We want a robot vacuum and mop for flats and small houses. It's for people who want their hard floors and low rugs kept clean while they're at work, and who are happy to empty it by hand. It has to vacuum and wipe in the same pass, find its way in the dark under beds, and cover the floor in orderly rows. It must cope with hair, wet floors, stairs and being knocked about by children. Plan on 100,000 a year.

It has to turn on the spot in a 400 mm gap between chair legs (anything soft may stick out), go under furniture with 110 mm of height, and weigh no more than 4 kg empty. Give it room for at least 250 ml of dust and 200 ml of water, and reckon with 0.3 kg on board. I'd like 0.25 m/s, 2,000 Pa of suction, a wiped track at least 250 mm wide and an hour's cleaning at full power. Door bars up to 10 mm shouldn't stop it. The rating plate will say 14.4 V, 50 W. The dock's supply is already settled at 20 V, 1.2 A; its housing will be drawn round your robot. Household appliance safety applies (IEC 60335-1 and 60335-2-2), so no child's finger may reach anything fast, and the plastics round the battery need the right flame class.

We're an ordinary small-appliance maker: a plastics hall, a toolroom with machining, an assembly line and a test lab. Outside we have the usual suppliers for castings, sheet metal, springs, turned and headed parts, rubber, foam and textiles, extrusions, electronics, motors and batteries.

---

**What has to fit in the circle**

With its load the robot weighs about 3.8 kg, or 37 N. I set the speed at 0.29 m/s. A collision then carries ½ × 3.8 × 0.29² = 0.16 J. Other load cases are a foot on the top, someone lifting the robot by its water box, a wheel dropping off an edge, and hair in every bearing.

The plan shape comes first. A D-shaped body would put a wide cleaning mouth right at the front. But turning in 400 mm limits its corners to 200 mm from the middle. At 160 mm half width, just enough for the wheel housings, the flat front could stand only √(200² − 160²) = 120 mm ahead of the wheels. My battery pocket and caster well reach to 151 mm. So the body is round, 350 mm across, with the drive wheels on its centre line. A ridge on the bumper's foot makes the largest radius 179 mm, so it turns in 358 mm.

A camera would keep the top flat, but it is blind under a bed. A spinning laser works in the dark and costs height: the lid ends at 80 mm and the turret at 100 mm. It stands in the middle, so turning on the spot doesn't move its viewpoint. The turret's cap has a flange that stands on the shell's deck, so a tread goes into the shell and not into the bearing.

For dust and water I weigh a bin under a top hatch with a separate clip-on tank against one drawer at the rear. The first needs two openings and two latches, and a hatch beside the turret. The drawer, a cassette, leaves the deck whole and comes out with one thumb. Under its filter the dust room is about 131 × 70 × 35 mm, some 310 ml after its bevel. The tank behind it averages 59 cm² in plan and is 50 mm deep, roughly 290 ml to the brim. Pump, filter and mop plate travel with it.

**Wheels that follow the floor**

Each wheel sits on a swinging arm that is also its gear case. A motor on the axle line would start at the wheel's inner face, x = 106 mm, and reach inward to 70 mm, where the roller's gear case already stands. So the motor lies 57 mm ahead, coaxial with the pivot, and its leads only twist a little. The arm drops 27°, which is 57.4 × sin 27° = 26 mm.

A tension spring of 0.9 mm wire, 42 coils and 50 mm free length is stretched to 77 mm. At 0.68 N/mm it pulls 19 N on a 31 mm lever, which gives 10 N at the tyre with the arm up, and about 5 N at full drop. Full drop presses a microswitch that stops the drives.

Three spur stages, 12:48, 12:44 and 12:45, give 55:1, so 4,400 rpm becomes 80 rpm. On a 35 mm tyre that is 0.29 m/s. I allow 10 N for rug and wet cloth, which is 10 × 0.035 / 2 = 0.18 N m per wheel. That is 1.5 W of a 3 W motor. The 0.7 N m peak gives 40 N from both wheels, more than the tyres can hold (37 × 0.7 = 26 N), so they slip before the motors stall. At that peak the last mesh carries 0.7 / 0.018 = 39 N. Over 5.2 mm of face at module 0.8 that is about 31 MPa with a form factor of 0.3. Nylon and acetal gears alternate and run greased.

The side brushes use the same three stages: 8,200 rpm becomes 149 rpm. Their 0.05 N m takes 0.8 W of a 1.5 W motor. Sharing gears leaves five gear types and two pinions to make twenty toothed parts.

**Roller, air and water**

The roller is 146 mm long and 40 mm across, with two blades and two bristle strips. A rigid mounting would dig into rugs, so its frame floats on runners, about 5 mm up and 3 mm down. An 8:1 train drives it at 1,250 rpm. There 0.06 N m is 7.9 W, against a 10 W motor. With the guard off, the roller slides 6 mm sideways out of its drive, so it comes out by hand for cleaning.

A pull on the guard levers the frame over its lower stop, 11 mm from the pivot and 31 mm from the roller. The pivots see 31 / 11 = 2.8 times the pull, so acetal clamps hold them down.

Air goes through a silicone bellows into the bin, up through the filter, and out of a 26 mm side port to a bought 2,700 Pa blower. Its driver, ball bearings and balance are not worth developing here. The port is 531 mm²; the vent's 67 slots, seen along their slant, add up to about 510 mm², and the exhaust duct doesn't reach all of them, so the way out is the tighter one. A grille guards the impeller.

A small pump feeds a manifold that divides the water over four drip holes, 58 mm apart. The mop plate is 292 mm wide and runs 2 mm above the floor, which presses its 3 mm cloth to that.

**Touching things, and not falling**

The bumper wraps the front half and moves 3.5 mm. Its two spring leaves, 33 × 8 × 0.4 mm, have 0.7 N/mm each, so they only return it; the stops take most of the 0.16 J. V-shaped hooks let it give sideways as well, and two switches tell left from right.

The outer cliff sensors look down near the sides and the inner ones at y = 144 mm, 25 mm ahead of the caster's axle. At full speed the axle would reach the edge in 25 / 293 = 85 ms. Braking takes 0.16 / (2 × 10 × 0.7) = 0.011 m of that way, which leaves about 45 ms to react; to be tested.

**Making 100,000**

At that volume one cavity for the chassis is busy about 1,250 hours a year at 45 s a shot, so injection moulding suits all the shells. Chassis, upper shell and battery cover are PC-ABS V0, with outer walls of 2.5 mm on the two shells. Bumper, housings and gear cases are ABS. The cassette is clear PC, so the user sees dirt and water. The vents are slots that all run at 45°, so one slide a side forms vent and contact window together.

The roller's core, blades and scraper have a constant section and are extruded. Charging contacts and bumper spring are stamped, the caster's pins headed, and foams, felt and cloth die-cut. Motors, blower, pump, bearings, laser head, sensors and the 4S2P pack are bought.

**Closing it up**

Wheel arms, brush drives, roller unit, laser and cassette are built aside. The chassis takes sensors, arms, roller frame, fan, wheel housings and brush drives from above, then the main board. Leads from the rear run over the outer edges of the wheel housings. Those to the upper shell have loops that let it stand 100 mm above the chassis while they are plugged in. Ten screws from below close the shell; bumper, keys and lid follow. Battery, side brushes, caster, roller and cassette go in last, so they come out first in service.

**Against the brief**

- Turning gap 400 mm: met, 358 mm.
- Height 110 mm: met, 100 mm.
- Mass 4 kg: met on an estimate of 3.5 kg; weigh the first build.
- Dust 250 ml, water 200 ml: met, about 310 and 290 ml. The 0.3 kg is a normal fill of 250 ml of water and 50 g of dust.
- Speed 0.25 m/s: met at 14.4 V, 0.29 m/s; 0.25 m/s takes about 12.3 V, so cleaning must end above that; to be tested on a nearly empty pack.
- Suction 2,000 Pa: the blower gives 2,700 Pa; what leaks and the exhaust leave of it is to be tested.
- Wiped track 250 mm: met, 292 mm.
- Low rugs: open with the mop on. The wet cloth can't lift and nothing senses a rug; a lift and a sensor must be added, or the buyer asked whether rugs may have a dry run of their own.
- Orderly rows in the dark: laser and wheel encoders are in; the mapping is to be tested.
- Hair and wet floors: to be tested. Discs and felt guard the roller and brush shafts, but the caster's axle needs a guard too, and the floor sensors' sealing has to be worked out.
- Knocks, a foot on the top, lifting by the cassette: not shown; the stresses in bumper hooks, deck and latch have to be worked out.
- One hour: met, 14.4 × 5.2 = 75 Wh, 1.5 hours at 50 W.
- Dock at 20 V, 1.2 A: enough for a full pack's 16.8 V; 75 Wh at 24 W takes 3.1 hours at best, to be tested.
- 14.4 V: met. 50 W: to be tested. The ratings of motors, pump and laser already add up to 50.3 W before the boards, so the controller must trim the fan when the roller works hard.
- Door bars of 10 mm: to be tested. The chassis clears 11 mm, and 18° skids lift the caster. The roller guard's chamfer ends 5.7 mm up, so a square bar would meet its upright edge; two 19° skids just ahead of it, which reach down to 4 mm, lift it over. The mop plate's front edge is 62 mm behind the axle and 2 mm up and would catch a bar narrower than about 50 mm, so a 20° lip leads from it up to 10.1 mm. A bar narrower than 40 − 24.5 = 15 mm meets that lip with the tyres already down behind it; the 0.1 mm to spare is less than the 0.2 mm that the cassette can sink onto its ledges, so a square one may still catch; the lip's edge has to rise before release, and then be tested. Without the plate a narrow bar would catch the cassette's lugs and foot, which hang to 8 mm above the floor; 45° ribs stand before them, the lugs' beside the plate's hooks. While a bar is under the lip, only the springs press the tyres down, with 9 N each, and they hold 2 × 9 × 0.7 = 12.6 N. With the centre of weight about 10 mm behind the axle, the lip carries (37 × 129 − 18 × 119) / 169 = 15.6 N. At a friction of 0.25, or 14°, the climb takes 15.6 × tan 34° = 10.5 N. The skids before the guard carry less. The lugs' ribs are steeper: they carry (37 × 129 − 18 × 119) / 200 = 13.2 N, and 13.2 × tan 59° = 22 N is more than the tyres hold, so the run-up must add (22 − 12.6) × 0.002 = 0.02 J over their 2 mm. The tyres meet a square edge at acos(25 / 35) = 44° and grip only to 35°, so the run-up must carry them through the first 4.4 mm: at most 37 × tan 9° × 0.0044 = 0.03 J of the 0.16 J. All these margins have to be tested with a full tank, and so has the wear on the cloth's front edge.
- Safety: missed at the roller, open at the laser, the rest to be tested. V0 plastics and the fan's grille are in. The roller's mouth is open below, so the drop switches must stop it when the robot is lifted. They act only at full drop, 26 mm, when a child's finger already fits under, so before release each arm needs a second switch that trips sooner and stops only the roller, since a door bar will trip it too; how soon has to be tested. Through the turret's 9 mm slit a small finger reaches the laser's cover, which turns at 330 rpm, so the slit must be narrowed or get a window. No sensor looks down at the rear, so it may back up only over floor it has just crossed. The model still lacks the second switch on each arm and the narrower or windowed slit.

Three points remain. The cassette's cover is welded, so a dead pump means a new cassette. The bellows is only 0.6 mm thick, so that the roller can sink under its own weight, and its life needs testing. And the load, 0.3 kg at 125 mm behind the axle, outweighs the battery's 0.4 kg at 75 mm ahead of it, and the centre of weight lies behind the axle. Without the mop plate the loaded robot would tip back onto the cassette's foot, so weight must move forward or a rear skid be added.

design.py (build123d, millimetres) builds the pieces and their assembly, and ends with product, the parts list, where each made piece names the folder of its shop programs. Its other words: bodies: what moves as one, the first standing still; joins: how the copies of a body hold; joints: a tree, each at 0 in the pose drawn; stops: copies that meet at the end of a range; couples: gears, screws, belts and cables; rolls: how it runs on the floor; springs: their two ends; cables: drawn only; order: each copy with the way it comes from, and how far; show: about six seconds of the product at work; along: threaded on before the wire is fixed; bends: pressed aside as the other moves; limbs: a latch, tab or flap that bends as part of its piece; yearly: how many are made in a year; spec: the ratings, loads, sizes and flows of such a product; drives: what moves each axis; tools: tool points with their payload. Part 1 of 5:

FILE: design.py
"""+y is forward, +x its right."""
from functools import cache
from math import acos, atan, atan2, cos, degrees, hypot, pi, radians, sin, sqrt, tan

from build123d import *


# Moulding rules
WALL, THIN, FINE = 2.5, 2.0, 1.6
DRAFT, RIB_DRAFT, SHUT_OFF = 1.0, 0.6, 4  # the last where steel shuts on steel
VESTIGE = 0.5  # the most that a gate's vestige stands proud
CORNER_R, ROOT_R = 1, 0.6  # inside corners between walls, and at the roots of ribs
PLAY, GRIP, GLUE = 0.3, 0.08, 0.1  # running, pressed and glued fits
BIG_SCREW, BIG_PILOT, BIG_CLEAR, BIG_BOSS = 2.9, 2.3, 3.2, 6.4
SMALL_SCREW, SMALL_PILOT, SMALL_CLEAR, SMALL_BOSS = 2.2, 1.75, 2.5, 5.0

# Skin
BODY_R, SKIRT_Z, RIM_Z, DECK_Z = 175, 20, 79, 77
CEILING_Z = DECK_Z - WALL
LID_R, LID_FLAT_R, LID_Z, LID_EDGE_Z = 162, 150, 80, 78.4
SHELL_END_Y, DECK_R = -10, 167.5
BAY_MOUTH_X, BAY_TOP_Z = 105.5, 69
VENT_ANGLE, VENT_STEP, VENT_TOP_Z, VENT_PITCH, VENT_ROWS, VENT_COLUMNS = -23.5, 3.8, 68, 4.25, 9, 8
VENT_SLOT, SLIDE_ANGLE = (5.5, 1.6), -45  # the slots run along their slide
OVAL_ANGLE, OVAL_Z, OVAL = -48, 49, (13, 37)
CONTACT, CONTACT_RISE, CONTACT_T, CONTACT_LEG, CONTACT_PROUD = (3, 21), 3, 0.4, 6, 0.3
KEY_Y, KEY_PITCH, KEY_D, KEY_STRIP = 89, 15, 11, (50, 16)
LID_PEGS, LID_PEG_D, LID_SLOT = [(-120, 0), (120, 0)], 4, (6.2, 4.2)

# Bumper
BUMPER_Z, BUMPER_END_Y, BUMPER_TRAVEL = 21, -4, 3.5
LIP_R, LIP_SHIFT = 164, 2
RIDGE_R, RIDGE_Z, RIDGE_FROM, RIDGE_FULL = 179, 34, 20, 25
FRONT_WINDOW_Z, FRONT_WINDOW = 57, (43, 15)
SIDE_WINDOW_ANGLE, SIDE_WINDOW_Z, SIDE_WINDOW = 13, 50, (14, 35)
LOWER_RIM_R, LOWER_RIM_T, RIM_SCREW_R, RIM_SCREW_ANGLES = 169, 3, 175.4, (30, 50, 70, 110, 130, 150)
HOOK_X, HOOK_Y, HOOK_Z, HOOK_SEAT_X = 165, (0, 2), 21.5, (160.7, 170.6)
LEAF_Y, LEAF_Z, LEAF_REACH, LEAF_H, LEAF_T, LEAF_R = 164.5, 35, 47, 8, 0.4, 2.4
LEAF_ROOT_X, LEAF_ANGLE, LEAF_SCREWS = 14, 3, [(-7, 158), (7, 158)]
BUMP_SWITCH_ANGLES, BUMP_SWITCH_R, BUMP_SWITCH_Z = (35, 145), 165.3, 72.5  # a knock on one flank trips that side's, one on the nose both
SWITCH, SWITCH_HOLES, SWITCH_HOLE_D, LEVER_REACH = (12.8, 6.5, 5.8), 6.5, 2, 2.6  # the lever trips 0.7 in, and is pressed 1.1 to 1.6
SWITCH_PEG_D, TINY_SCREW, TINY_PILOT, TINY_BOSS = 1.9, 1.8, 1.4, 4.4

# Chassis
FLOOR_Z, FLAT_R, DISH_R, NOSE_R, NOSE_Y, DISH_Z = 11, 157, 172.2, 165, 14, 23
FLOOR_TOP = FLOOR_Z + WALL
TAB_ANGLES, TAB_R, RIB_Y, RIB_Z = (40, 60, 90, 120, 140), 171.5, 31, 18.5
FRONT_WALL_X, FRONT_WALL_Z = (54, 131), 64
SKID_X, SKID_W, SKID_Y, SKID_Z = 26.6, 3.4, (100, 113, 135, 153), 5
GUARD_SKID_X, GUARD_SKID_Y, GUARD_SKID_Z = 80, (28, 31, 51), 4
BAY_FLOOR_Y, LEDGE_X, LEDGE_Y = -79, 94.5, -112
BAY_RIB_Y, BAY_RIB_PLAY = (-58, -100), 0.15
WELLS = [(s * x, y) for x, y in [(113, -115), (155, -16), (154, 19), (33, 108), (21, 155)] for s in (1, -1)]
WELL_Z, WELL_D, WELL_BORE = 62, 10.4, 7
BATTERY, BATTERY_Y, BATTERY_Z, BATTERY_EAR_X = (134, 37, 37), 75, 13, 75  # 4S2P of 18650 cells
POCKET, POCKET_Z, GATE_NOTCH = (136, 39), 51.5, (7, 0.7)
NICHE_X, NICHE_Y, NICHE_Z, PLUG_AT, PLUG_SOCKET = (-61, -17), 42, 31, (-50.5, 48.8), (17, 8)
BOARD_X, BOARD_Y, BOARD_Z, BOARD_T = 86, (52, 120), 61, 1.6
BOARD_POSTS = [(62, 68), (-62, 68), (62, 90), (-62, 90), (0, 110)]
KEY_BOARD, KEY_BOARD_Z, KEY_BOARD_POSTS, KEY_SOCKET_X = (70, 24), 69.4, [(-30, KEY_Y), (30, KEY_Y)], -20
# The main board's sockets, along its edges; those of the sides and the pairs in front stand on the left too
REAR_SOCKETS, SOCKET_Z = {"battery": -76, "pump": -60, "lidar motor": -38, "link": -12, "index": 12, "roller": 34}, 65
SIDE_SOCKETS, FRONT_SOCKETS = {"rear": 75, "contact": 88, "wheel": 102.5}, {"wall": 78, "outer cliff": 67, "bump": 57, "brush": 47, "inner cliff": 21}
SOCKETS = {"keys": (-10, BOARD_Y[1], 90), "dock": (10, BOARD_Y[1], 90), **{name: (x, BOARD_Y[0], -90) for name, x in REAR_SOCKETS.items()},
           **{f"{side} {name}": (s * BOARD_X, y, 90 - 90 * s) for side, s in (("right", 1), ("left", -1)) for name, y in SIDE_SOCKETS.items()},
           **{f"{side} {name}": (s * x, BOARD_Y[1], 90) for side, s in (("right", 1), ("left", -1)) for name, x in FRONT_SOCKETS.items()}}
CLIFF, CLIFF_R, CLIFF_ANGLES, CLIFF_EAR = (8, 16, 6), 151, (37, 72, 108, 143), (11.6, 4)
WALL_SENSOR_R, WALL_SENSOR_Z, DOCK_SENSOR_Y, DOCK_SENSOR_Z = 157, 37, 146, 49
WALL_SENSOR_PEGS, DOCK_SENSOR_PEGS = (-3.6, 5.6), (-9, 5)  # two pegs aim each sensor, behind and ahead of its screw
TAIL_EYE, TAIL_EYE_Y = (6, 5, 4), -11.8  # a receiver in each oval guides the robot backward onto its dock
SPEAKER_AT, SPEAKER_D, SPEAKER_H = (-124, -64), 28, 5
CASTER_Y, CASTER_WELL_R, CASTER_WELL_Z, CASTER_BOSS_Z = 127, 24, 34, 48
CASTER_R, CASTER_W, CASTER_TRAIL, STEM_D, FORK_Z = 13, 14, 8, 4, 29
RING_D, RING_WIRE, RING_CONE_D, RING_CONE_H, RING_CONE_ANGLE = 4.4, 0.4, 4.6, 0.45, 30  # a pull on the caster closes its grip ring in this cone

# Gears: module and teeth. Wheels and side brushes share all three stages; the roller shares the first.
STAGE_1, STAGE_2, STAGE_3 = (0.5, 12, 48), (0.7, 12, 44), (0.8, 12, 45)
IDLER_TEETH, ROLLER_TEETH, SHIFT = 30, 24, 0.3
SPAN_1, SPAN_2, SPAN_3 = (m * (a + b) / 2 for m, a, b in (STAGE_1, STAGE_2, STAGE_3))
RATIO_1, RATIO_2, RATIO_3 = (b / a for m, a, b in (STAGE_1, STAGE_2, STAGE_3))
GEAR_2_X, GEAR_1_X, MOTOR_X = SPAN_3, SPAN_3 + SPAN_2, SPAN_3 + SPAN_2 + SPAN_1
IDLER_X = STAGE_2[0] * (IDLER_TEETH + ROLLER_TEETH) / 2
ROLLER_GEAR_1_X = IDLER_X + STAGE_2[0] * (IDLER_TEETH + STAGE_2[1]) / 2
ROLLER_MOTOR_X = ROLLER_GEAR_1_X + SPAN_1
CASE_H, GEAR_Z, GEAR_STEP_Z, GEAR_TOP_Z, PIN_D, PIN_L, ROLLER_PIN_Z = 12.5, 2.4, 8.2, 12.3, 2, 14, 0.8
CASE_ENDS, ROLLER_CASE_ENDS = (21.8, 16), (14.4, 15.5)
CASE_EARS = [(-19.5, 11.3), (47, 18), (47, -18), (-19.5, -11.3)]
ROLLER_CASE_EARS = [(8, 15.6), (8, -15.6), (ROLLER_MOTOR_X + 12, 0)]
BUSH, BUSH_LIP, BUSH_Z, BUSH_BOSS_D = (10, 13, 4), 1, -2.8, 16.6
HEX_AF, HEX_Z, HEX_GATE_R = 8, (-6.4, -13.4), 2.9
# Motors by frame size: can diameter, can length, screw spacing, screw size, shaft (diameter, length), bearing boss (diameter, height)
SHAFT_D, MOTOR_BOSS = 2, (6.2, 1.4)  # of the three small frames
MOTOR_370, MOTOR_500, MOTOR_300 = (24.4, 31, 17, 3, (SHAFT_D, 8), MOTOR_BOSS), (32, 19.5, 17, 2.5, (SHAFT_D, 12), MOTOR_BOSS), (24.4, 12.5, 16, 2, (SHAFT_D, 11), MOTOR_BOSS)
MOTOR_385 = (27.7, 38, 16, 2.5, (2.3, 8), (10, 2))

# Wheels
WHEEL_R, HUB_R, WHEEL_W, WHEEL_GAP, TREADS = 35, 30, 18, 1.5, 20
ARM_X, ARM_DROP, LUG_R, LUG_W, SLEEVE_D, STUB_D = 125.5, 27, 31, 5, 28, 8
HOUSING_X, HOUSING_Y, ROOF_Z = (102, 146), (-40, 77), 61
HOUSING_EARS, HOUSING_EAR_T = [(96.5, 74.5), (150.5, 2), (96.5, -31)], 3.5
SPRING_X, SPRING_POST_Y, SPRING_D, SPRING_WIRE, PEG_D, PEG_HEAD_D = 134, -15, 7, 0.9, 3.6, 5
LUG_T, LUG_PEG_D, LUG_LIP = 5, 4.6, 1.3
GUSSET_FEET = [(-18, 17), (8.5, 12)]  # behind and ahead of the lug, in the case's wall
SPRING_Z, SPRING_ENDS = WHEEL_R + LUG_R, (SPRING_POST_Y - (PEG_D + SPRING_WIRE) / 2, MOTOR_X + (LUG_PEG_D + SPRING_WIRE) / 2)
SPRING_LENGTH, PEG_X, LIP_X = SPRING_ENDS[1] - SPRING_ENDS[0], SPRING_X - 1, (SPRING_X + 0.8, SPRING_X + 2.8)
DROP_SWITCH_AT = (122.5, 35.6)

# Side brushes
BRUSH_X, BRUSH_Y, BRUSH_TURN = 97, 101.5, -3
BRUSH_CASE_Z, BRUSH_CASE_ANGLE, BRUSH_HUB_R, BRUSH_HUB_Z = 23.5, 148, 11, 5.5
BRUSH_ARM_Z, BRUSH_ARM_R, BRUSH_SLOPE, TUFT_ROOT_R, TUFT_D, TUFT_R = 8, 45, 7, 26, 2.6, 85

# Roller unit
ROLLER_Y, ROLLER_R, ROLLER_BITE, CORE_D, CORE_L, CORE_X, CORE_SQUARE = -2, 20, 1, 22, 146, 3, 12  # the floor bends blades and bristles by the bite
ROLLER_Z = ROLLER_R - ROLLER_BITE
HOOD_R, HOOD_X, HOOD_Z, GUARD_Z = 22, 79, 7, 4.5
PIVOT_Y, PIVOT_Z, PIVOT_D, FRAME_ARM_X, FRAME_ARM_H, SADDLE_X, CLAMP_SCREW_Y, FRAME_STOP_X = 40, 19, 5, 66, 6, 71, 48, 62
CLAMP_H = 5  # the pivot clamp's rib and screw boss
FRAME_LIFT, FRAME_DROP, RUNNER_X, RUNNER_Y = 7, 4, 80.1, (-18, -6, 6, 24)  # the frame rides on its runners, and floats 5 up and 3 down
ROLLER_CASE_X, ROLLER_CASE_ANGLE, CASE_SCREW_Y, DRIVE_SQUARE, SQUARE_DEPTH = 82, 48, 27, 5, 6
SPOUT, SPOUT_R, SPOUT_Z, SPOUT_Y, SEAL_RIM = (58, 15), 4, 38.5, -26.5, 4.5
GUARD_TABS = [(-50, -1), (50, -1), (-25, 1), (25, 1)]  # x, and rear or front
IDLE_BLOCK_X, IDLE_BLOCK_W, ROLLER_SLIDE = (-79.3, -86.3), 14, SQUARE_DEPTH + PLAY  # with the guard off, the roller slides out of its gear
IDLE_POCKET_X, GUARD_END_X = IDLE_BLOCK_X[1] - ROLLER_SLIDE - 0.4, IDLE_BLOCK_X[1] - 2.4

# Lidar
TURRET_R, TURRET_Z, SLIT_Z, COLLAR_R, POST_W = 36.6, 100, (83, 92), 37, 3.5
ROTOR_R, ROTOR_Z, LENS_X, LENS_D, LENS_Z = 32.5, 96, 11, 8, 87.5
LIDAR_Z, LIDAR_TOP_Z, BEARING_Z, TABLE_Z, TABLE_R, BELT_Z, BELT_CORD, PULLEY_R = 56, 59, 61, 69, 30.5, 65, 1.5, 6
LIDAR_MOTOR_AT, LIDAR_SCREWS = (-42, 28), [(48, -22), (-48, -22), (26, 42), (-26, 42)]
CAP_SCREW_R, CAP_SCREW_ANGLES, CAP_FLANGE_R, CAP_FLANGE_Z = 42, (90, 210, 330), 45.5, DECK_Z + 1.4
HEAD_SCREWS, ROTOR_SCREWS, ROTOR_SEAT_Z = [(-22, 6), (22, 6)], [(-17, -17), (17, -17)], 76

# Cassette, in its place in the bay
PULLED_OUT = 158
BIN_Y, BIN_X, BIN_R, BIN_TAPER, BIN_Z, BIN_TOP_Z = -41, 95, 173.5, 5, 13.7, 65.5
COVER_Z, BIN_FLOOR_Z = BIN_TOP_Z + THIN, BIN_Z + THIN
DUST_X, DUST_Y, PUMP_BAY_Y = 66, -114, -127
TANK_R = 1.7  # the tank's corners at its rim, where the cover's tongue follows them
CENTRE_BEVEL_Z, SIDE_BEVEL_Z = 24, 55
FILTER_Z, FILTER_H, FILTER_GAP, INLET, AIR_WAY_Y = 50.5, 8, 3, (56, 13), (-105, -46)
HINGE_Y, HINGE_Z, HINGE_D, LID_OPENS, LID_GAP = -108.8, 63.7, 3.4, 95, 0.35
LID_TAB, LID_TAB_Z, LID_EYE, LID_EYE_Z = (16, 1.1), 54, 9, (55.4, 57.8)
NOTCH_X, NOTCH_Y, SHELF_Z, GRIP_X = 37.5, -141, 38, 25
BUTTON_X, BUTTON_Z, LATCH_TOP_Z, THUMB_X, THUMB_Y, THUMB_Z = 16.5, 52, 64.3, 14.3, (-171.7, -160.7), 55.5
LATCH_Y, LATCH_LEG, LATCH_LEG_Z, LATCH_TRAVEL = -153, (2.6, 6.4), 44, 3.5
CATCH_X, CATCH_Y, CATCH_Z, GUIDE_Z = 14, (-152.5, -146), 70.5, 68.3
LATCH_SPRING_D, LATCH_SPRING_WIRE = 6, 0.5
LATCH_SPRING_LENGTH = LATCH_TOP_Z - THIN - SHELF_Z - THIN
RETAINER_SCREWS, RETAINER_TONGUE = [(-32, -155), (32, -155)], (21.5, -168)
COVER_SCREWS = [(-78, -52), (-58, -127), (30, -127), (-47, -153), (91.5, -126)]
COVER_POST_D, RETAINER_BOSS_D = 6, 9
WELD_RIDGE, WELD_RIDGE_ANGLE = (0.6, 0.35), 35  # the energy director for the ultrasonic weld
PLUG_R, PLUG_ANGLES, PLUG_W, FILL_D = 155, (-69, -60), 21, 13
TOOL_X, TOOL_Y, TOOL_W = 84, (-112, -49), 11
PUMP_X, PUMP_Y, PUMP_Z, PUMP_D, PUMP_HEAD = -83, (-124.8, -90), 57.8, 15, 12
NOZZLE_AT, NOZZLE_Z, STRAINER_R, STRAINER_Z, STRAINER_ANGLES = (-83, -100), 24, (158, 165), 26, (-124, -109)
TUBE_D, TUBE_BORE, TUBE_SQUEEZE, INTAKE_AT, INTAKE_Y, INTAKE_Z, OUTLET_Y = 3, 1.6, 0.3, (-62, -149), -120.5, 62, -115.3
GROMMET_D, GROMMET_T, GROMMET_SQUEEZE = 6.4, 3, 0.3
PINS_X, PINS_Z, PINS, PINS_FLANGE = -82, 60, (10, 4), 0.4
PORT_Y, PORT_Z, PORT_D, GASKET_D = -75, 44, 26, 32
FAN_GAP, FAN_R, FAN_T, FAN_FEET, FAN_FOOT_Z, FAN_EAR_Z = 4.6, 29.5, 26, (18, -8), 22, 33
SNOUT_AT, SNOUT, DUCT_AT, DUCT = (16.5, 16.5), (20, 18), (2, 7), (56, 43)
MOP_Y, MOP_X, MOP_Z, MOP_RIM_Z, MOP_R, CLIP_X, CLIP_W, CLIP_Z = -62, 146, 2, 19, 175.2, 61, 30, 16.4
CLIP_PAD, CLIP_PAD_Z = (20, 1.2), 16
CLIP_RAMP_Z = (CLIP_Z - 0.3, CLIP_Z + 0.7)  # a 45 degree ramp under each barb lets the plate pull off by hand
CLOTH_T = 3  # the floor presses its pile by a third; the plate is drawn into it by that much
MOP_HOOK_X, MOP_HOOK_W, MOP_HOOK_Y, MOP_HOOK_Z, MOP_RIB_Y = 80, 12, (-85.3, -82.3), 10, -110  # the plate's front hangs on two lugs
MOP_LIP_Y, MOP_LIP_Z, BIN_RAMP = -40, (10.1, 10.6), 2.3  # ramps for door bars: the plate's lip, and the rise of the ribs before the lugs
BIN_FOOT = (0, -120)
LANE_PITCH, LANE, DRIP_PITCH, DRIP_D, MANIFOLD_T = 4, (1.6, 1.3), 58, 1.1, 2.8
LANES_Y = [NOZZLE_AT[1] + k * LANE_PITCH for k in range(3)]
DRIPS, MANIFOLD_PEGS = [(k * DRIP_PITCH, LANES_Y[2]) for k in (-1.5, -0.5, 0.5, 1.5)], [(x, LANES_Y[1]) for x in (-74, 74)]
MANIFOLD_PEG_D, MANIFOLD_SLOT_L = 2.4, 3.7

CUT, COMMON, ASIDE = Mode.SUBTRACT, Mode.INTERSECT, Mode.PRIVATE


# Sizes that follow from the others

def lean(height, angle=RIB_DRAFT):
    return height * tan(radians(angle))


def skin(z):
    """The body's radius at that height."""
    return BODY_R - lean(z - SKIRT_Z, DRAFT)


def polar(r, angle):
    return r * cos(radians(angle)), r * sin(radians(angle))


def bin_side(y):
    """The cassette's half width at its top."""
    return BIN_X + lean(BIN_Y - y, BIN_TAPER)


def about(size, middle=0):
    return middle - size / 2, middle + size / 2


def pair(points):
    """The points and their twins on the other side."""
    return [*points, *((-x, y) for x, y in points)]


def level(z):
    return Plane.XY.offset(z)


def on_skin(angle, z):
    """A place on the side wall: x along it, y up it, z out of it."""
    return Rot(Z=angle + 90) * Pos(0, -skin(z), z) * Rot(X=90 - DRAFT)


FLIP = Rot(X=180)
ARMS = [Plane((s * ARM_X, 0, WHEEL_R), (0, 1, 0), (s, 0, 0)).location for s in (1, -1)]
BRUSHES = [Pos(BRUSH_X, BRUSH_Y, BRUSH_CASE_Z) * Rot(Z=BRUSH_CASE_ANGLE), Pos(-BRUSH_X, BRUSH_Y, BRUSH_CASE_Z) * Rot(Z=180 - BRUSH_CASE_ANGLE)]
BRUSH_FEET = [tuple((place * Pos(x, s * y)).position)[:2] for place, s in zip(BRUSHES, (1, -1)) for x, y in CASE_EARS[:3]]
ROLLER_AXIS = Plane((0, ROLLER_Y, ROLLER_Z), (0, 1, 0), (1, 0, 0)).location
ROLLER_CASE = ROLLER_AXIS * Pos(Z=ROLLER_CASE_X) * Rot(Z=ROLLER_CASE_ANGLE)
ROLLER_CASE_FEET = [tuple((Rot(Z=-ROLLER_CASE_ANGLE) * Pos(s * CASE_SCREW_Y, PIVOT_Z - ROLLER_Z)).position)[:2] for s in (1, -1)]
PORT = Plane((bin_side(PORT_Y), PORT_Y, PORT_Z), polar(1, 90 + BIN_TAPER), polar(1, BIN_TAPER)).location
FAN = PORT * Pos(Z=FAN_GAP)
FAN_SCREWS = [tuple((FAN * Pos(x, 0, FAN_EAR_Z)).position)[:2] for x in FAN_FEET]
BAY_Y = BIN_Y + 1
INLET_AT = Plane((0, BAY_Y + lean(SPOUT_Z - FLOOR_TOP), SPOUT_Z), (-1, 0, 0), (0, 1, 0)).location * Rot(X=RIB_DRAFT)
OVALS = [on_skin(a, OVAL_Z) for a in (OVAL_ANGLE, 180 - OVAL_ANGLE)]
SIDE_WINDOWS = [on_skin(a, SIDE_WINDOW_Z) for a in (SIDE_WINDOW_ANGLE, 180 - SIDE_WINDOW_ANGLE)]
NOSE_WINDOW = on_skin(90, FRONT_WINDOW_Z)
CLIFFS = [Rot(Z=a) * Pos(CLIFF_R) * Rot(Z=turn) for a, turn in zip(CLIFF_ANGLES, (180, 0, 180, 0))]
CLIFF_SCREWS = [tuple((place * Pos(0, CLIFF_EAR[0])).position)[:2] for place in CLIFFS]
WALL_SENSORS = [Rot(Z=a) * Pos(WALL_SENSOR_R, 0, WALL_SENSOR_Z) for a in (SIDE_WINDOW_ANGLE, 180 - SIDE_WINDOW_ANGLE)]
DOCK_SENSOR = Pos(0, DOCK_SENSOR_Y, DOCK_SENSOR_Z) * Rot(Z=90)
BUMP_SWITCHES = [Rot(Z=a - 90) * Pos(0, BUMP_SWITCH_R, BUMP_SWITCH_Z - SWITCH[2] / 2) * Rot(Y=turn) for a, turn in zip(BUMP_SWITCH_ANGLES, (180, 0))]
DROP_SWITCHES = [Pos(s * DROP_SWITCH_AT[0], DROP_SWITCH_AT[1], ROOF_Z + SWITCH[2] / 2) * Rot(Y=turn) for s, turn in ((1, 0), (-1, 180))]
BUMP_SCREWS, BUMP_PEGS = ([tuple((place * Pos(x, -1)).position)[:2] for place in BUMP_SWITCHES] for x in about(SWITCH_HOLES))
DROP_SCREW, DROP_PEG = ((x, DROP_SWITCH_AT[1] - 1) for x in about(SWITCH_HOLES, DROP_SWITCH_AT[0]))
HOOD_REACH = Vector(polar(PIVOT_Y - ROLLER_Y, FRAME_LIFT))
FRAME_STOPS, FRAME_STOP_Z = pair([(FRAME_STOP_X, PIVOT_Y - HOOD_REACH.X)]), PIVOT_Z + HOOD_REACH.Y + HOOD_R + THIN
PINS_Y = (BAY_Y + lean(PINS_Z - PINS[1] / 2 - 1 - FLOOR_TOP) - PINS_FLANGE, BIN_Y - lean(BIN_TOP_Z - PINS_Z - PINS[1] / 2 - 1) + PINS_FLANGE)
RIM_SCREWS = [polar(RIM_SCREW_R, a) for a in RIM_SCREW_ANGLES]
CAP_SCREWS = [polar(CAP_SCREW_R, a) for a in CAP_SCREW_ANGLES]
ORIGIN = [(0, 0)]


# Features. Each works on the part that is being built.

def drafted(amount, taper=DRAFT, mode=Mode.ADD, sketch=None, both=False):
    """Extrudes a level sketch, narrowing by the taper on the way; both: on the other side of the robot too."""
    solids = extrude(sketch, amount, dir=(0, 0, 1), mode=ASIDE).solids()
    for k, solid in enumerate(solids if taper else []):
        ends = solid.faces().filter_by(Plane.XY).sort_by(Axis.Z)
        neutral = Plane(ends[0 if amount > 0 else -1].center(), z_dir=(0, 0, amount))
        solids[k] = solid.draft([face for face in solid.faces() if face not in ends], neutral, taper)
    add([*solids, *(solid.mirror(Plane.YZ) for solid in solids if both)], mode=mode)


def block(xs, ys, zs, taper=RIB_DRAFT, r=0, mode=Mode.ADD, both=False):
    """A rectangle, true to size at the first z and drafted toward the second."""
    with BuildSketch(level(zs[0])) as base:
        with Locations((sum(xs) / 2, sum(ys) / 2)):
            size = abs(xs[1] - xs[0]), abs(ys[1] - ys[0])
            RectangleRounded(*size, r) if r else Rectangle(*size)
    drafted(zs[1] - zs[0], taper, mode, base.sketch, both)


def posts(points, d, zs, taper=RIB_DRAFT, mode=Mode.ADD):
    """Round bosses or cored holes: d across at the first z, narrowing toward the second."""
    height = abs(zs[1] - zs[0])
    planes = [Plane((x, y, zs[0]), (1, 0, 0), (0, 0, zs[1] - zs[0])) for x, y in points]
    add([Solid.make_cone(d / 2, d / 2 - lean(height, taper), height, p) if taper else Solid.make_cylinder(d / 2, height, p) for p in planes], mode=mode)


def holes(points, d, zs):
    posts(points, d, zs, 0, CUT)


def pilots(points, d, zs, mode=CUT):
    """Holes for thread-forming screws, with a lead-in at the first z."""
    lead = zs[0] + (0.4 if zs[1] > zs[0] else -0.4)
    with Locations(*points):
        turned([(0, zs[0]), (d / 2 + 0.4, zs[0]), (d / 2, lead), (d / 2 - lean(abs(zs[1] - lead)), zs[1]), (0, zs[1])], mode=mode)


def rod(d, start, end, mode=Mode.ADD, both=False):
    way = Vector(end) - Vector(start)
    solid = Solid.make_cylinder(d / 2, way.length, Plane(start, z_dir=way))
    add([solid, solid.mirror(Plane.YZ)] if both else solid, mode=mode)


def turned(profile, rounds=(), mode=Mode.ADD, angles=(0, 360)):
    """Revolves a profile of (r, z) about z; rounds: (corner's number, radius)."""
    with BuildSketch(Plane.XZ.rotated((0, 0, angles[0]))) as section:
        Polygon(*profile, align=None)
        for k, radius in rounds:
            fillet(section.vertices().sort_by_distance(profile[k])[0], radius)
    add(revolve(section.sketch, Axis.Z, angles[1] - angles[0], mode=ASIDE), mode=mode)


def across(profile, xs, mode=Mode.ADD, both=False):
    """Extrudes a profile of (y, z) from one x to another."""
    with BuildSketch(Plane.YZ.offset(xs[0])) as section:
        Polygon(*profile, align=None)
    solid = extrude(section.sketch, xs[1] - xs[0], dir=(1, 0, 0), mode=ASIDE).solid()
    add([solid, solid.mirror(Plane.YZ)] if both else solid, mode=mode)


def obround(size, grow=0):
    SlotOverall(max(size) + 2 * grow, min(size) + 2 * grow, rotation=90 * (size[1] > size[0]))


def slots(points, size, zs):
    with BuildSketch(level(zs[0])) as section:
        with Locations(*points):
            obround(size)
    drafted(zs[1] - zs[0], 0, CUT, section.sketch)


def corners(shape, inside=True):
    """The sharp edges in a shape's inside corners, or else those that stand out."""
    sides = {}
    for face in shape.faces():
        for edge in face.edges():
            normal = face.normal_at(edge @ 0.5)
            sides.setdefault(edge, []).append((normal, normal.cross(edge % 0.5)))
    return ShapeList(edge for edge, met in sides.items() if len(met) == 2 and met[0][1].dot(met[1][0]) * (1 if inside else -1) > 0.55)


def on_level(edges, *zs):
    return [edge for edge in edges if any(all(abs((edge @ t).Z - z) < 0.01 for t in (0, 0.5, 1)) for z in zs)]


def round_room(room, mouth, r=CORNER_R):
    """Rounds the edges of a room that is yet to be cut, but for those of its mouth at that height."""
    edges = corners(room.part, False)
    fillet(edges - on_level(edges, mouth), r)


def round_roots(piece, zs, r=CORNER_R, keep=None):
    """Rounds the inside corners at those heights; keep: which of them."""
    fillet(list(filter(keep, on_level(corners(piece.part), *zs))), r)


def stand_on_floor(walls, z, r=CORNER_R):
    """Gives walls a sole that will lie in the floor at that height, and rounds their roots."""
    size = walls.part.bounding_box()
    block(about(size.size.X + 4, size.center().X), about(size.size.Y + 4, size.center().Y), (z - 1, z), 0)
    round_roots(walls, [z], r)


def link(a, ra, b, rb):
    """Sketches two circles and the tangents between them."""
    aim, spread = degrees(atan2(b[1] - a[1], b[0] - a[0])), degrees(acos((ra - rb) / hypot(b[0] - a[0], b[1] - a[1])))
    on = lambda centre, r, angle: Vector(centre) + Vector(polar(r, aim + angle))
    arcs = [Edge.make_three_point_arc(on(a, ra, spread), on(a, ra, 180), on(a, ra, -spread)), Edge.make_three_point_arc(on(b, rb, -spread), on(b, rb, 0), on(b, rb, spread))]
    return Face(Wire([arcs[0], Edge.make_line(arcs[0] @ 1, arcs[1] @ 0), arcs[1], Edge.make_line(arcs[1] @ 1, arcs[0] @ 0)]))


def toothed(module, teeth, shift, zs, half_pitch=False):
    """A 20 degree involute spur gear with a tooth, or else a gap, on +x."""
    pitch_r, angle = module * teeth / 2, radians(20)
    base, root, tip = pitch_r * cos(angle), pitch_r + module * (shift - 1.25), pitch_r + module * (shift + 1)
    involute = lambda r: tan(acos(min(base / r, 1))) - acos(min(base / r, 1))
    half = lambda r: degrees((pi / 2 + 2 * shift * tan(angle) - 0.09) / teeth + involute(pitch_r) - involute(r))
    radii, edges = (root, (root + tip) / 2 + 0.15 * module, tip), []
    for k in range(teeth):
        middle = (k + 0.5 * half_pitch) * 360 / teeth
        rise, fall = [polar(r, middle - half(r)) for r in radii], [polar(r, middle + half(r)) for r in radii[::-1]]
        edges += [Edge.make_three_point_arc(*rise), Edge.make_line(rise[-1], fall[0]), Edge.make_three_point_arc(*fall), Edge.make_line(fall[-1], polar(root, middle + 360 / teeth - half(root)))]
    extrude(Face(Wire(edges)).moved(Pos(Z=zs[0])), zs[1] - zs[0], dir=(0, 0, 1))


def hexagon(flats, zs, taper=RIB_DRAFT, mode=Mode.ADD):
    with BuildSketch(level(zs[0])) as section:
        RegularPolygon(flats / 2, 6, major_radius=False)
    drafted(zs[1] - zs[0], taper, mode, section.sketch)


# The skin

@cache
def shell_openings():
    """What the upper shell leaves open: the bumper's half, and the mouth of the bay."""
    with BuildPart() as openings:
        block(about(500), (SHELL_END_Y, 250), (SKIRT_Z - 1, RIM_Z + 1))
        block(about(2 * BAY_MOUTH_X), (-250, -125), (SKIRT_Z - 1, BAY_TOP_Z))
    return openings.part


@cache
def vent_slot(length):
    with BuildPart() as slot:
        with BuildSketch(Plane.YZ.offset(-5)):
            SlotOverall(length, VENT_SLOT[1])
        extrude(amount=7)
    return slot.part


def vent_slots():
    """The right vent's slots, all in the direction of its slide."""
    vent = []
    for row in range(VENT_ROWS):
        z, count = VENT_TOP_Z - row * VENT_PITCH, VENT_COLUMNS - 1 + row % 2
        for k in range(count):
            angle = VENT_ANGLE + (k - (count - 1) / 2) * VENT_STEP
            slot = vent_slot(round(VENT_SLOT[0] * cos(radians(angle - SLIDE_ANGLE)), 1)).solid()
            vent.append(slot.moved(Pos(*polar(skin(z), angle), z) * Rot(Z=SLIDE_ANGLE)))
    return vent


def opening(size, wall, skew=0):
    """The room for a window or an oval in the side wall, cored at that angle to its normal."""
    slack = wall * abs(tan(radians(skew)))
    with BuildPart() as room:
        with BuildSketch(Plane((0, 0, -wall / 2), z_dir=(sin(radians(skew)), 0, cos(radians(skew))), x_dir=(cos(radians(skew)), 0, -sin(radians(skew))))):
            obround((size[0] * cos(radians(skew)) + slack, size[1]), 0.1)
        extrude(amount=wall + 2, both=True)
    return room.part


@cache
def make_upper_shell():
    with BuildPart() as shell:
        under_rim = RIM_Z - WALL
        turned([(BODY_R - WALL, SKIRT_Z), (BODY_R, SKIRT_Z), (skin(RIM_Z), RIM_Z), (LID_R + 0.7, RIM_Z), (LID_R + 0.6, DECK_Z), (0, DECK_Z), (0, CEILING_Z),
                (LID_R + 3, CEILING_Z), (LID_R + 3.1, under_rim), (skin(under_rim) - WALL, under_rim)], [(2, 2.5), (3, 0.6), (8, CORNER_R), (9, CORNER_R)])
        add(shell_openings(), mode=CUT)
        with BuildSketch(level(CEILING_Z)):  # the deck under the bumper's lip
            Circle(DECK_R)
            with Locations((0, SHELL_END_Y - 1)):
                Rectangle(400, 200, align=(Align.CENTER, Align.MIN), mode=COMMON)
        extrude(amount=WALL)
        # bosses for the body screws, the lidar and the key board
        posts(WELLS, BIG_BOSS + 0.4, (CEILING_Z, WELL_Z), DRAFT)
        posts(LIDAR_SCREWS, BIG_BOSS + 0.4, (CEILING_Z, LIDAR_TOP_Z), DRAFT)
        posts(KEY_BOARD_POSTS, SMALL_BOSS, (CEILING_Z, KEY_BOARD_Z + BOARD_T))
        pilots(WELLS, BIG_PILOT, (WELL_Z, CEILING_Z))
        pilots(LIDAR_SCREWS, BIG_PILOT, (LIDAR_TOP_Z, CEILING_Z))
        pilots(KEY_BOARD_POSTS, SMALL_PILOT, (KEY_BOARD_Z + BOARD_T, DECK_Z))
        # seats of the bumper's switches, and the posts that stop the roller frame
        posts(BUMP_SCREWS + BUMP_PEGS, TINY_BOSS, (CEILING_Z, BUMP_SWITCH_Z))
        posts(BUMP_PEGS, SWITCH_PEG_D, (BUMP_SWITCH_Z, BUMP_SWITCH_Z - 4))
        pilots(BUMP_SCREWS, TINY_PILOT, (BUMP_SWITCH_Z, DECK_Z))
        posts(FRAME_STOPS, 9, (CEILING_Z, FRAME_STOP_Z))
        posts(FRAME_STOPS, 6, (FRAME_STOP_Z, CEILING_Z), mode=CUT)
        # ribs that hold the cassette down, and the one that its latch catches
        for x, y in ((40, -150), (80, -135)):
            block(about(FINE, x), (y, BIN_Y - 4), (CEILING_Z, GUIDE_Z), both=True)
        block(about(44), (CATCH_Y[0] - 0.1 - THIN, CATCH_Y[0] - 0.1), (CEILING_Z, GUIDE_Z))
        round_roots(shell, [CEILING_Z], ROOT_R, lambda edge: hypot(*tuple(edge.center())[:2]) < LID_R + 2)
        holes(ORIGIN, 2 * (COLLAR_R + PLAY), (CEILING_Z, DECK_Z))
        holes(CAP_SCREWS, SMALL_BOSS + 0.3 + 2 * PLAY, (CEILING_Z, DECK_Z))
        slots(LID_PEGS, LID_SLOT, (CEILING_Z, DECK_Z))  # they clock the lid, which centres on the turret
        block((LID_R + 0.1, BODY_R), (HOOK_Y[0] - BUMPER_TRAVEL - 1, HOOK_Y[1] + 1), (CEILING_Z, DECK_Z), 0, mode=CUT, both=True)  # room for the bumper's hooks
        for grow, depth in ((2.7, 1), (-1.5, WALL)):  # seat and window for the key strip
            with BuildSketch(level(DECK_Z)):
                with Locations((0, KEY_Y)):
                    obround(KEY_STRIP, grow)
            extrude(amount=-depth, mode=CUT)
        for place, side in zip(OVALS, (1, -1)):
            with Locations(place):
                add(opening(OVAL, WALL, side * (SLIDE_ANGLE - OVAL_ANGLE)), mode=CUT)
        vent = vent_slots()
        add([*vent, *(slot.mirror(Plane.YZ) for slot in vent)], mode=CUT)
    return shell.part


@cache
def make_top_lid():
    with BuildPart() as lid:
        bore = COLLAR_R + PLAY
        turned([(bore, DECK_Z), (LID_R, DECK_Z), (LID_R - 0.1, LID_EDGE_Z), (LID_FLAT_R, LID_Z), (bore + 0.1, LID_Z)], [(2, 0.5), (3, 30), (4, 0.5)])
        with BuildSketch(level(DECK_Z)):
            with Locations((0, KEY_Y)):
                obround(KEY_STRIP, PLAY)
        drafted(LID_Z - DECK_Z, -DRAFT, CUT)
        posts(LID_PEGS, LID_PEG_D, (DECK_Z, DECK_Z - THIN), 3)
        posts(ORIGIN, 2 * CAP_FLANGE_R + 3, (DECK_Z, CAP_FLANGE_Z + 0.1), 40, CUT)  # room for the turret's flange
    return lid.part


@cache
def make_key_strip():
    with BuildPart() as strip:
        keys = [(k * KEY_PITCH, 0) for k in (-1, 0, 1)]
        with BuildSketch(level(-1)):  # the flange under the lid
            obround(KEY_STRIP, 2.5)
        extrude(amount=1)
        with BuildSketch():
            obround(KEY_STRIP)
        drafted(LID_Z - DECK_Z)
        with BuildSketch(level(-1)):
            obround(KEY_STRIP, -1.5)
        drafted(2.6, mode=CUT)
        top = LID_Z - DECK_Z
        with Locations(*keys):
            turned([(KEY_D / 2, top - 0.7), (KEY_D / 2 + 1, top - 0.7), (KEY_D / 2 + 1.1, top), (KEY_D / 2 - 0.1, top)], mode=CUT)
            turned([(0, top), (KEY_D / 2 - 0.1, top), (KEY_D / 2 - 0.5, top + 0.5), (0, top + 0.5)])
        posts(keys, 4, (1.6, KEY_BOARD_Z + BOARD_T + 2.6 - DECK_Z), DRAFT)  # plungers
    return strip.part


@cache
def bumper_end():
    """The half of the ring that the bumper leaves to the shell."""
    with BuildPart() as rear:
        block(about(500), (-250, BUMPER_END_Y + 0.3), (BUMPER_Z - 1, RIM_Z + 1))
    return rear.part


def ridge_sector(z, inset=0):
    """Sketches the part of the ring that carries the ridge, which ramps out at each end."""
    start, full = Vector(polar(BODY_R - inset, RIDGE_FROM + inset / 2)), Vector(polar(RIDGE_R - inset, RIDGE_FULL + inset / 2))
    side = [tuple(start - (full - start) * 0.4)[:2], tuple(full + (full - start) * 8)[:2]]
    with BuildSketch(level(z)) as sector:
        Polygon(*side, *((-x, y) for x, y in side[::-1]), align=None)
    return sector.sketch


def hook_plan(z, travel=0, play=0):
    """Sketches the bumper's right hook, or with its travel the chassis's seat for it. Both end in a V, which lets the bumper
    give sideways by half of that travel, and along which the spring drives it back to the middle."""
    rear, front = HOOK_Y[0] - travel, HOOK_Y[1]
    shoulder = HOOK_X + (HOOK_Y[1] - HOOK_Y[0]) / 2 - play
    with BuildSketch(level(z)) as plan:
        Polygon((BODY_R, rear), (BODY_R, front), (shoulder, front), (shoulder - (front - rear) / 2, (front + rear) / 2), (shoulder, rear), align=None)
    return plan.sketch


@cache
def make_bumper():
    with BuildPart() as ridge:
        turned([(BODY_R - 1, BUMPER_Z), (RIDGE_R, BUMPER_Z), (RIDGE_R - 0.2, RIDGE_Z - 2), (BODY_R - 1, RIDGE_Z + 1)], [(2, 2)])
        drafted(RIDGE_Z + 2 - BUMPER_Z, DRAFT, COMMON, ridge_sector(BUMPER_Z))
    with BuildPart() as hollow:
        turned([(LOWER_RIM_R, BUMPER_Z), (RIDGE_R - THIN, BUMPER_Z), (RIDGE_R - THIN - 0.2, RIDGE_Z - 3.3), (LOWER_RIM_R, RIDGE_Z + 1.5)], [(2, 2 * CORNER_R)], angles=(RIDGE_FULL + 1, 179 - RIDGE_FULL))
        posts(RIM_SCREWS, SMALL_BOSS - 0.3, (BUMPER_Z, RIDGE_Z + 2), -RIB_DRAFT, CUT)  # bosses stay in it
    with BuildPart() as bumper:
        lip_z = DECK_Z + 0.2
        turned([(skin(BUMPER_Z) - THIN, BUMPER_Z), (skin(BUMPER_Z), BUMPER_Z), (skin(RIM_Z), RIM_Z), (LID_R, RIM_Z), (LID_R, lip_z), (skin(lip_z) - THIN, lip_z)], [(2, 2.5), (5, 0.8)])
        holes([(0, LIP_SHIFT)], 2 * LIP_R, (DECK_Z, RIM_Z))
        add(bumper_end(), mode=CUT)
        add(ridge.part)
        add(hollow.part, mode=CUT)
        pilots(RIM_SCREWS, SMALL_PILOT, (BUMPER_Z, BUMPER_Z + 9))
        with BuildPart(mode=ASIDE) as hooks:
            drafted(lip_z + 0.5 - HOOK_Z, -RIB_DRAFT, sketch=hook_plan(HOOK_Z), both=True)
            turned([(0, HOOK_Z), (skin(HOOK_Z) - 1, HOOK_Z), (skin(RIM_Z) - 1.4, RIM_Z), (0, RIM_Z)], mode=COMMON)
        add(hooks.part)
        for place, side in zip(SIDE_WINDOWS, (1, -1)):
            with Locations(place):
                add(opening(SIDE_WINDOW, THIN, -side * SIDE_WINDOW_ANGLE), mode=CUT)
        with Locations(NOSE_WINDOW):
            add(opening(FRONT_WINDOW, THIN), mode=CUT)
    return bumper.part


@cache
def make_bumper_rim():
    """Screwed under the bumper, it reaches under the chassis's tabs."""
    with BuildPart() as rim:
        low = BUMPER_Z - LOWER_RIM_T
        turned([(LOWER_RIM_R + 0.1, low), (RIDGE_R - 0.7, low), (RIDGE_R - 0.1, low + 0.6), (RIDGE_R, BUMPER_Z), (LOWER_RIM_R, BUMPER_Z)], angles=(RIDGE_FULL, 180 - RIDGE_FULL))
        holes(RIM_SCREWS, SMALL_CLEAR, (low, BUMPER_Z))
        posts(RIM_SCREWS, 4.6, (low, low + 1.6), DRAFT, CUT)
    return rim.part


def pane(size, wall):
    """A plug that follows the side wall, with a flange behind it."""
    r = skin(OVAL_Z)
    with BuildPart() as flange:
        with BuildSketch(level(-8)):
            obround(size, 1.6)
        extrude(amount=8)
        rod(2 * (r - wall - 0.15), (0, -30, -r), (0, 30, -r), COMMON)
    with BuildPart() as plug:
        with BuildSketch(level(-8)):
            obround(size, lean(5))
        drafted(9, RIB_DRAFT)
        rod(2 * r, (0, -30, -r), (0, 30, -r), COMMON)
        add(flange.part)
        rod(2 * (r - wall - 1.3), (0, -30, -r), (0, 30, -r), CUT)
    return plug.part


@cache
def make_front_window():
    return pane(FRONT_WINDOW, THIN)


@cache
def make_side_window():
    return pane(SIDE_WINDOW, THIN)


@cache
def make_contact_oval():
    with BuildPart() as oval:
        add(pane(OVAL, WALL))
        with BuildSketch(level(-6)):
            obround(OVAL, -1.6)
        drafted(6 - THIN, mode=CUT)
        wide, (low, high) = about(CONTACT[0] - GRIP), about(CONTACT[1] - GRIP, CONTACT_RISE)
        block(wide, (low, high), (1, CONTACT_PROUD - CONTACT_T), 0, mode=CUT)  # the contact's bed, between slots for its legs
        for ys in ((low, low + 1), (high - 1, high)):
            block(wide, ys, (1, -6), 0, mode=CUT)
    return oval.part


@cache
def make_charging_contact():
    with BuildPart() as contact:
        with BuildSketch(Plane.YZ) as section:
            with Locations((0, -10)):
                RectangleRounded(CONTACT[1], 20, 2 * CONTACT_T)
                RectangleRounded(CONTACT[1] - 2 * CONTACT_T, 20 - 2 * CONTACT_T, CONTACT_T, mode=CUT)
            Rectangle(40, 2 * CONTACT_LEG, mode=COMMON)
        extrude(amount=CONTACT[0] / 2, both=True)
    return contact.part


LEAF_FOOT = (24, LEAF_Y - LEAF_SCREWS[0][1] + 3.5)
LEAF_NECK = 3.4


@cache
def make_bumper_spring():
    """Two leaves on one foot; their tips press on the inside of the bumper."""
    with BuildPart() as spring:
        with BuildSketch(Plane.YZ):
            with Locations((-20, 20)):
                RectangleRounded(40, 40, LEAF_R + LEAF_T)
                RectangleRounded(40 - 2 * LEAF_T, 40 - 2 * LEAF_T, LEAF_R, mode=CUT)
            Rectangle(2 * LEAF_FOOT[1], 2 * LEAF_NECK + 2, mode=COMMON)
        extrude(amount=LEAF_FOOT[0] / 2, both=True)
        with BuildPart() as leaves:
            root = Vector(LEAF_ROOT_X, -LEAF_T / 2, LEAF_NECK + LEAF_H / 2)
            tip = root + Vector(polar(LEAF_REACH - LEAF_ROOT_X, LEAF_ANGLE))
            with BuildLine() as path:
                FilletPolyline((-tip.X, tip.Y, tip.Z), (-root.X, root.Y, root.Z), root, tip, radius=LEAF_R + LEAF_T / 2)
            with BuildSketch(Plane(path.line @ 0, x_dir=(0, 0, 1), z_dir=path.line % 0)):
                Rectangle(LEAF_H, LEAF_T)
            sweep(path=path.line)
            fillet([edge for edge in leaves.edges() if edge.length < 1.1 * LEAF_T and abs(edge.center().X) > LEAF_REACH - 1], 2)
        holes([(x, y - LEAF_Y) for x, y in LEAF_SCREWS], SMALL_CLEAR, (0, LEAF_T))
    return spring.part


# The chassis

def dish(inset=0):
    """The chassis's outer form, or the room inside it: wide at the rear, and narrower under the bumper, where its bevel rides up a step."""
    def profile(r):
        slope = (SKIRT_Z - FLOOR_Z) / (r - FLAT_R)
        floor, flat = FLOOR_Z + inset, FLAT_R - inset * tan(atan(slope) / 2)
        return [(0, floor), (flat, floor), (r - inset - 0.15, floor + (r - inset - flat) * slope), (r - inset, DISH_Z), (0, DISH_Z)]

    with BuildPart() as form:
        turned(profile(DISH_R))
        block(about(400), (-200, NOSE_Y - inset), (DISH_Z, 0), DRAFT, mode=COMMON)
        turned(profile(NOSE_R))
    return form.part


@cache
def over_dish():
    """The room for what stands in the dish, so that nothing breaks through its bevel."""
    with BuildPart() as room:
        add(dish(0.5))
        posts(ORIGIN, 2 * BODY_R, (DISH_Z, RIM_Z), 0)
    return room.part


def hook_reliefs():
    """The dish's rim stays under the bumper's ends, so that they can move inward."""
    with BuildPart() as reliefs:
        block((HOOK_X + 2.5, BODY_R + 1), (BUMPER_END_Y - BUMPER_TRAVEL - 1, NOSE_Y + 1), (BUMPER_Z - PLAY, DISH_Z + 1), -DRAFT, both=True)
    return reliefs.part


def bay_plan(z, grow, front=None):
    """Sketches the bay, which follows the cassette's sides."""
    side = [(bin_side(y) + 0.45 + grow, y) for y in (BAY_Y + grow if front is None else front, -190)]
    with BuildSketch(level(z)) as plan:
        Polygon(*side[::-1], *((-x, y) for x, y in side), align=None)
    return plan.sketch


@cache
def underside_rooms():
    """The wheel wells, the battery pocket with the niche for its plug, the caster well and the screw wells, all open to the floor."""
    with BuildPart() as rooms:
        block((HOUSING_X[0] + 2.2, HOUSING_X[1] - 2.2), (HOUSING_Y[0] + 2.2, HOUSING_Y[1] - 2.2), (WHEEL_R, FLOOR_Z - 1), -RIB_DRAFT, 3, both=True)
        with BuildPart() as pockets:
            block(about(POCKET[0]), about(POCKET[1], BATTERY_Y), (FLOOR_Z - 1, POCKET_Z), r=2)
            posts([(0, CASTER_Y)], 2 * CASTER_WELL_R, (FLOOR_Z - 1, CASTER_WELL_Z), DRAFT)
            round_room(pockets, FLOOR_Z - 1)
        block(NICHE_X, (NICHE_Y, BATTERY_Y), (FLOOR_Z - 1, NICHE_Z), r=2)
        block(about(GATE_NOTCH[0]), (BATTERY_Y, BATTERY_Y + POCKET[1] / 2 + GATE_NOTCH[1]), (FLOOR_Z - 1, FLOOR_Z + WALL), DRAFT, 0.5)  # clears the vestige of the cover's gate
        block(about(2 * BATTERY_EAR_X + 13), about(12.6, BATTERY_Y), (FLOOR_Z - 1, FLOOR_Z + 5), DRAFT, 3)
        posts(WELLS, WELL_BORE, (WELL_Z - WALL, FLOOR_Z - 1), -RIB_DRAFT)
        posts(BRUSH_FEET, 5.2, (BRUSH_CASE_Z - FINE, FLOOR_Z - 1), -DRAFT)
    return rooms.part


def saddles():
    """The notches in the curbs in which the wheel arms swing."""
    with BuildPart() as notches:
        rod(SLEEVE_D + PLAY, (HOUSING_X[0] - 1, MOTOR_X, WHEEL_R), (HOUSING_X[0] + 4, MOTOR_X, WHEEL_R), both=True)
        rod(STUB_D + PLAY, (HOUSING_X[1] - 4, MOTOR_X, WHEEL_R), (HOUSING_X[1] + 1, MOTOR_X, WHEEL_R), both=True)
    return notches.part


def round_spout(grow):
    """Sketches the spout's section, grown by so much all round."""
    RectangleRounded(SPOUT[0] + 2 * grow, SPOUT[1] + 2 * grow, SPOUT_R + grow)

def wall_ports(reach=6):
    """The holes in the bay's walls: dust inlet and pump pins in front, the fan's at the side."""
    with BuildPart() as front:
        with BuildSketch(Plane.XZ.offset(-BAY_Y - WALL - 0.5)):
            with Locations((0, SPOUT_Z)):
                round_spout(SEAL_RIM)
            with Locations((PINS_X, PINS_Z)):
                Rectangle(PINS[0] - GRIP, PINS[1] - GRIP)
        extrude(amount=reach)
    with BuildPart() as side:
        with Locations(PORT):
            posts(ORIGIN, GASKET_D, (0, reach), 0)
    return front.part, side.part


def sensor_seat(pegs, height):
    """A screw boss in a rib that carries two pegs."""
    posts(ORIGIN, SMALL_BOSS, (0, -height), -RIB_DRAFT)
    block((pegs[0] - 1.2, pegs[1] + 1.2), about(2.2), (0, -height), -RIB_DRAFT)
    for x in pegs:
        with Locations((x, 0)):
            turned([(0, 0), (SWITCH_PEG_D / 2, 0), (SWITCH_PEG_D / 2, FINE - 0.4), (SWITCH_PEG_D / 2 - 0.3, FINE - 0.1), (0, FINE - 0.1)])
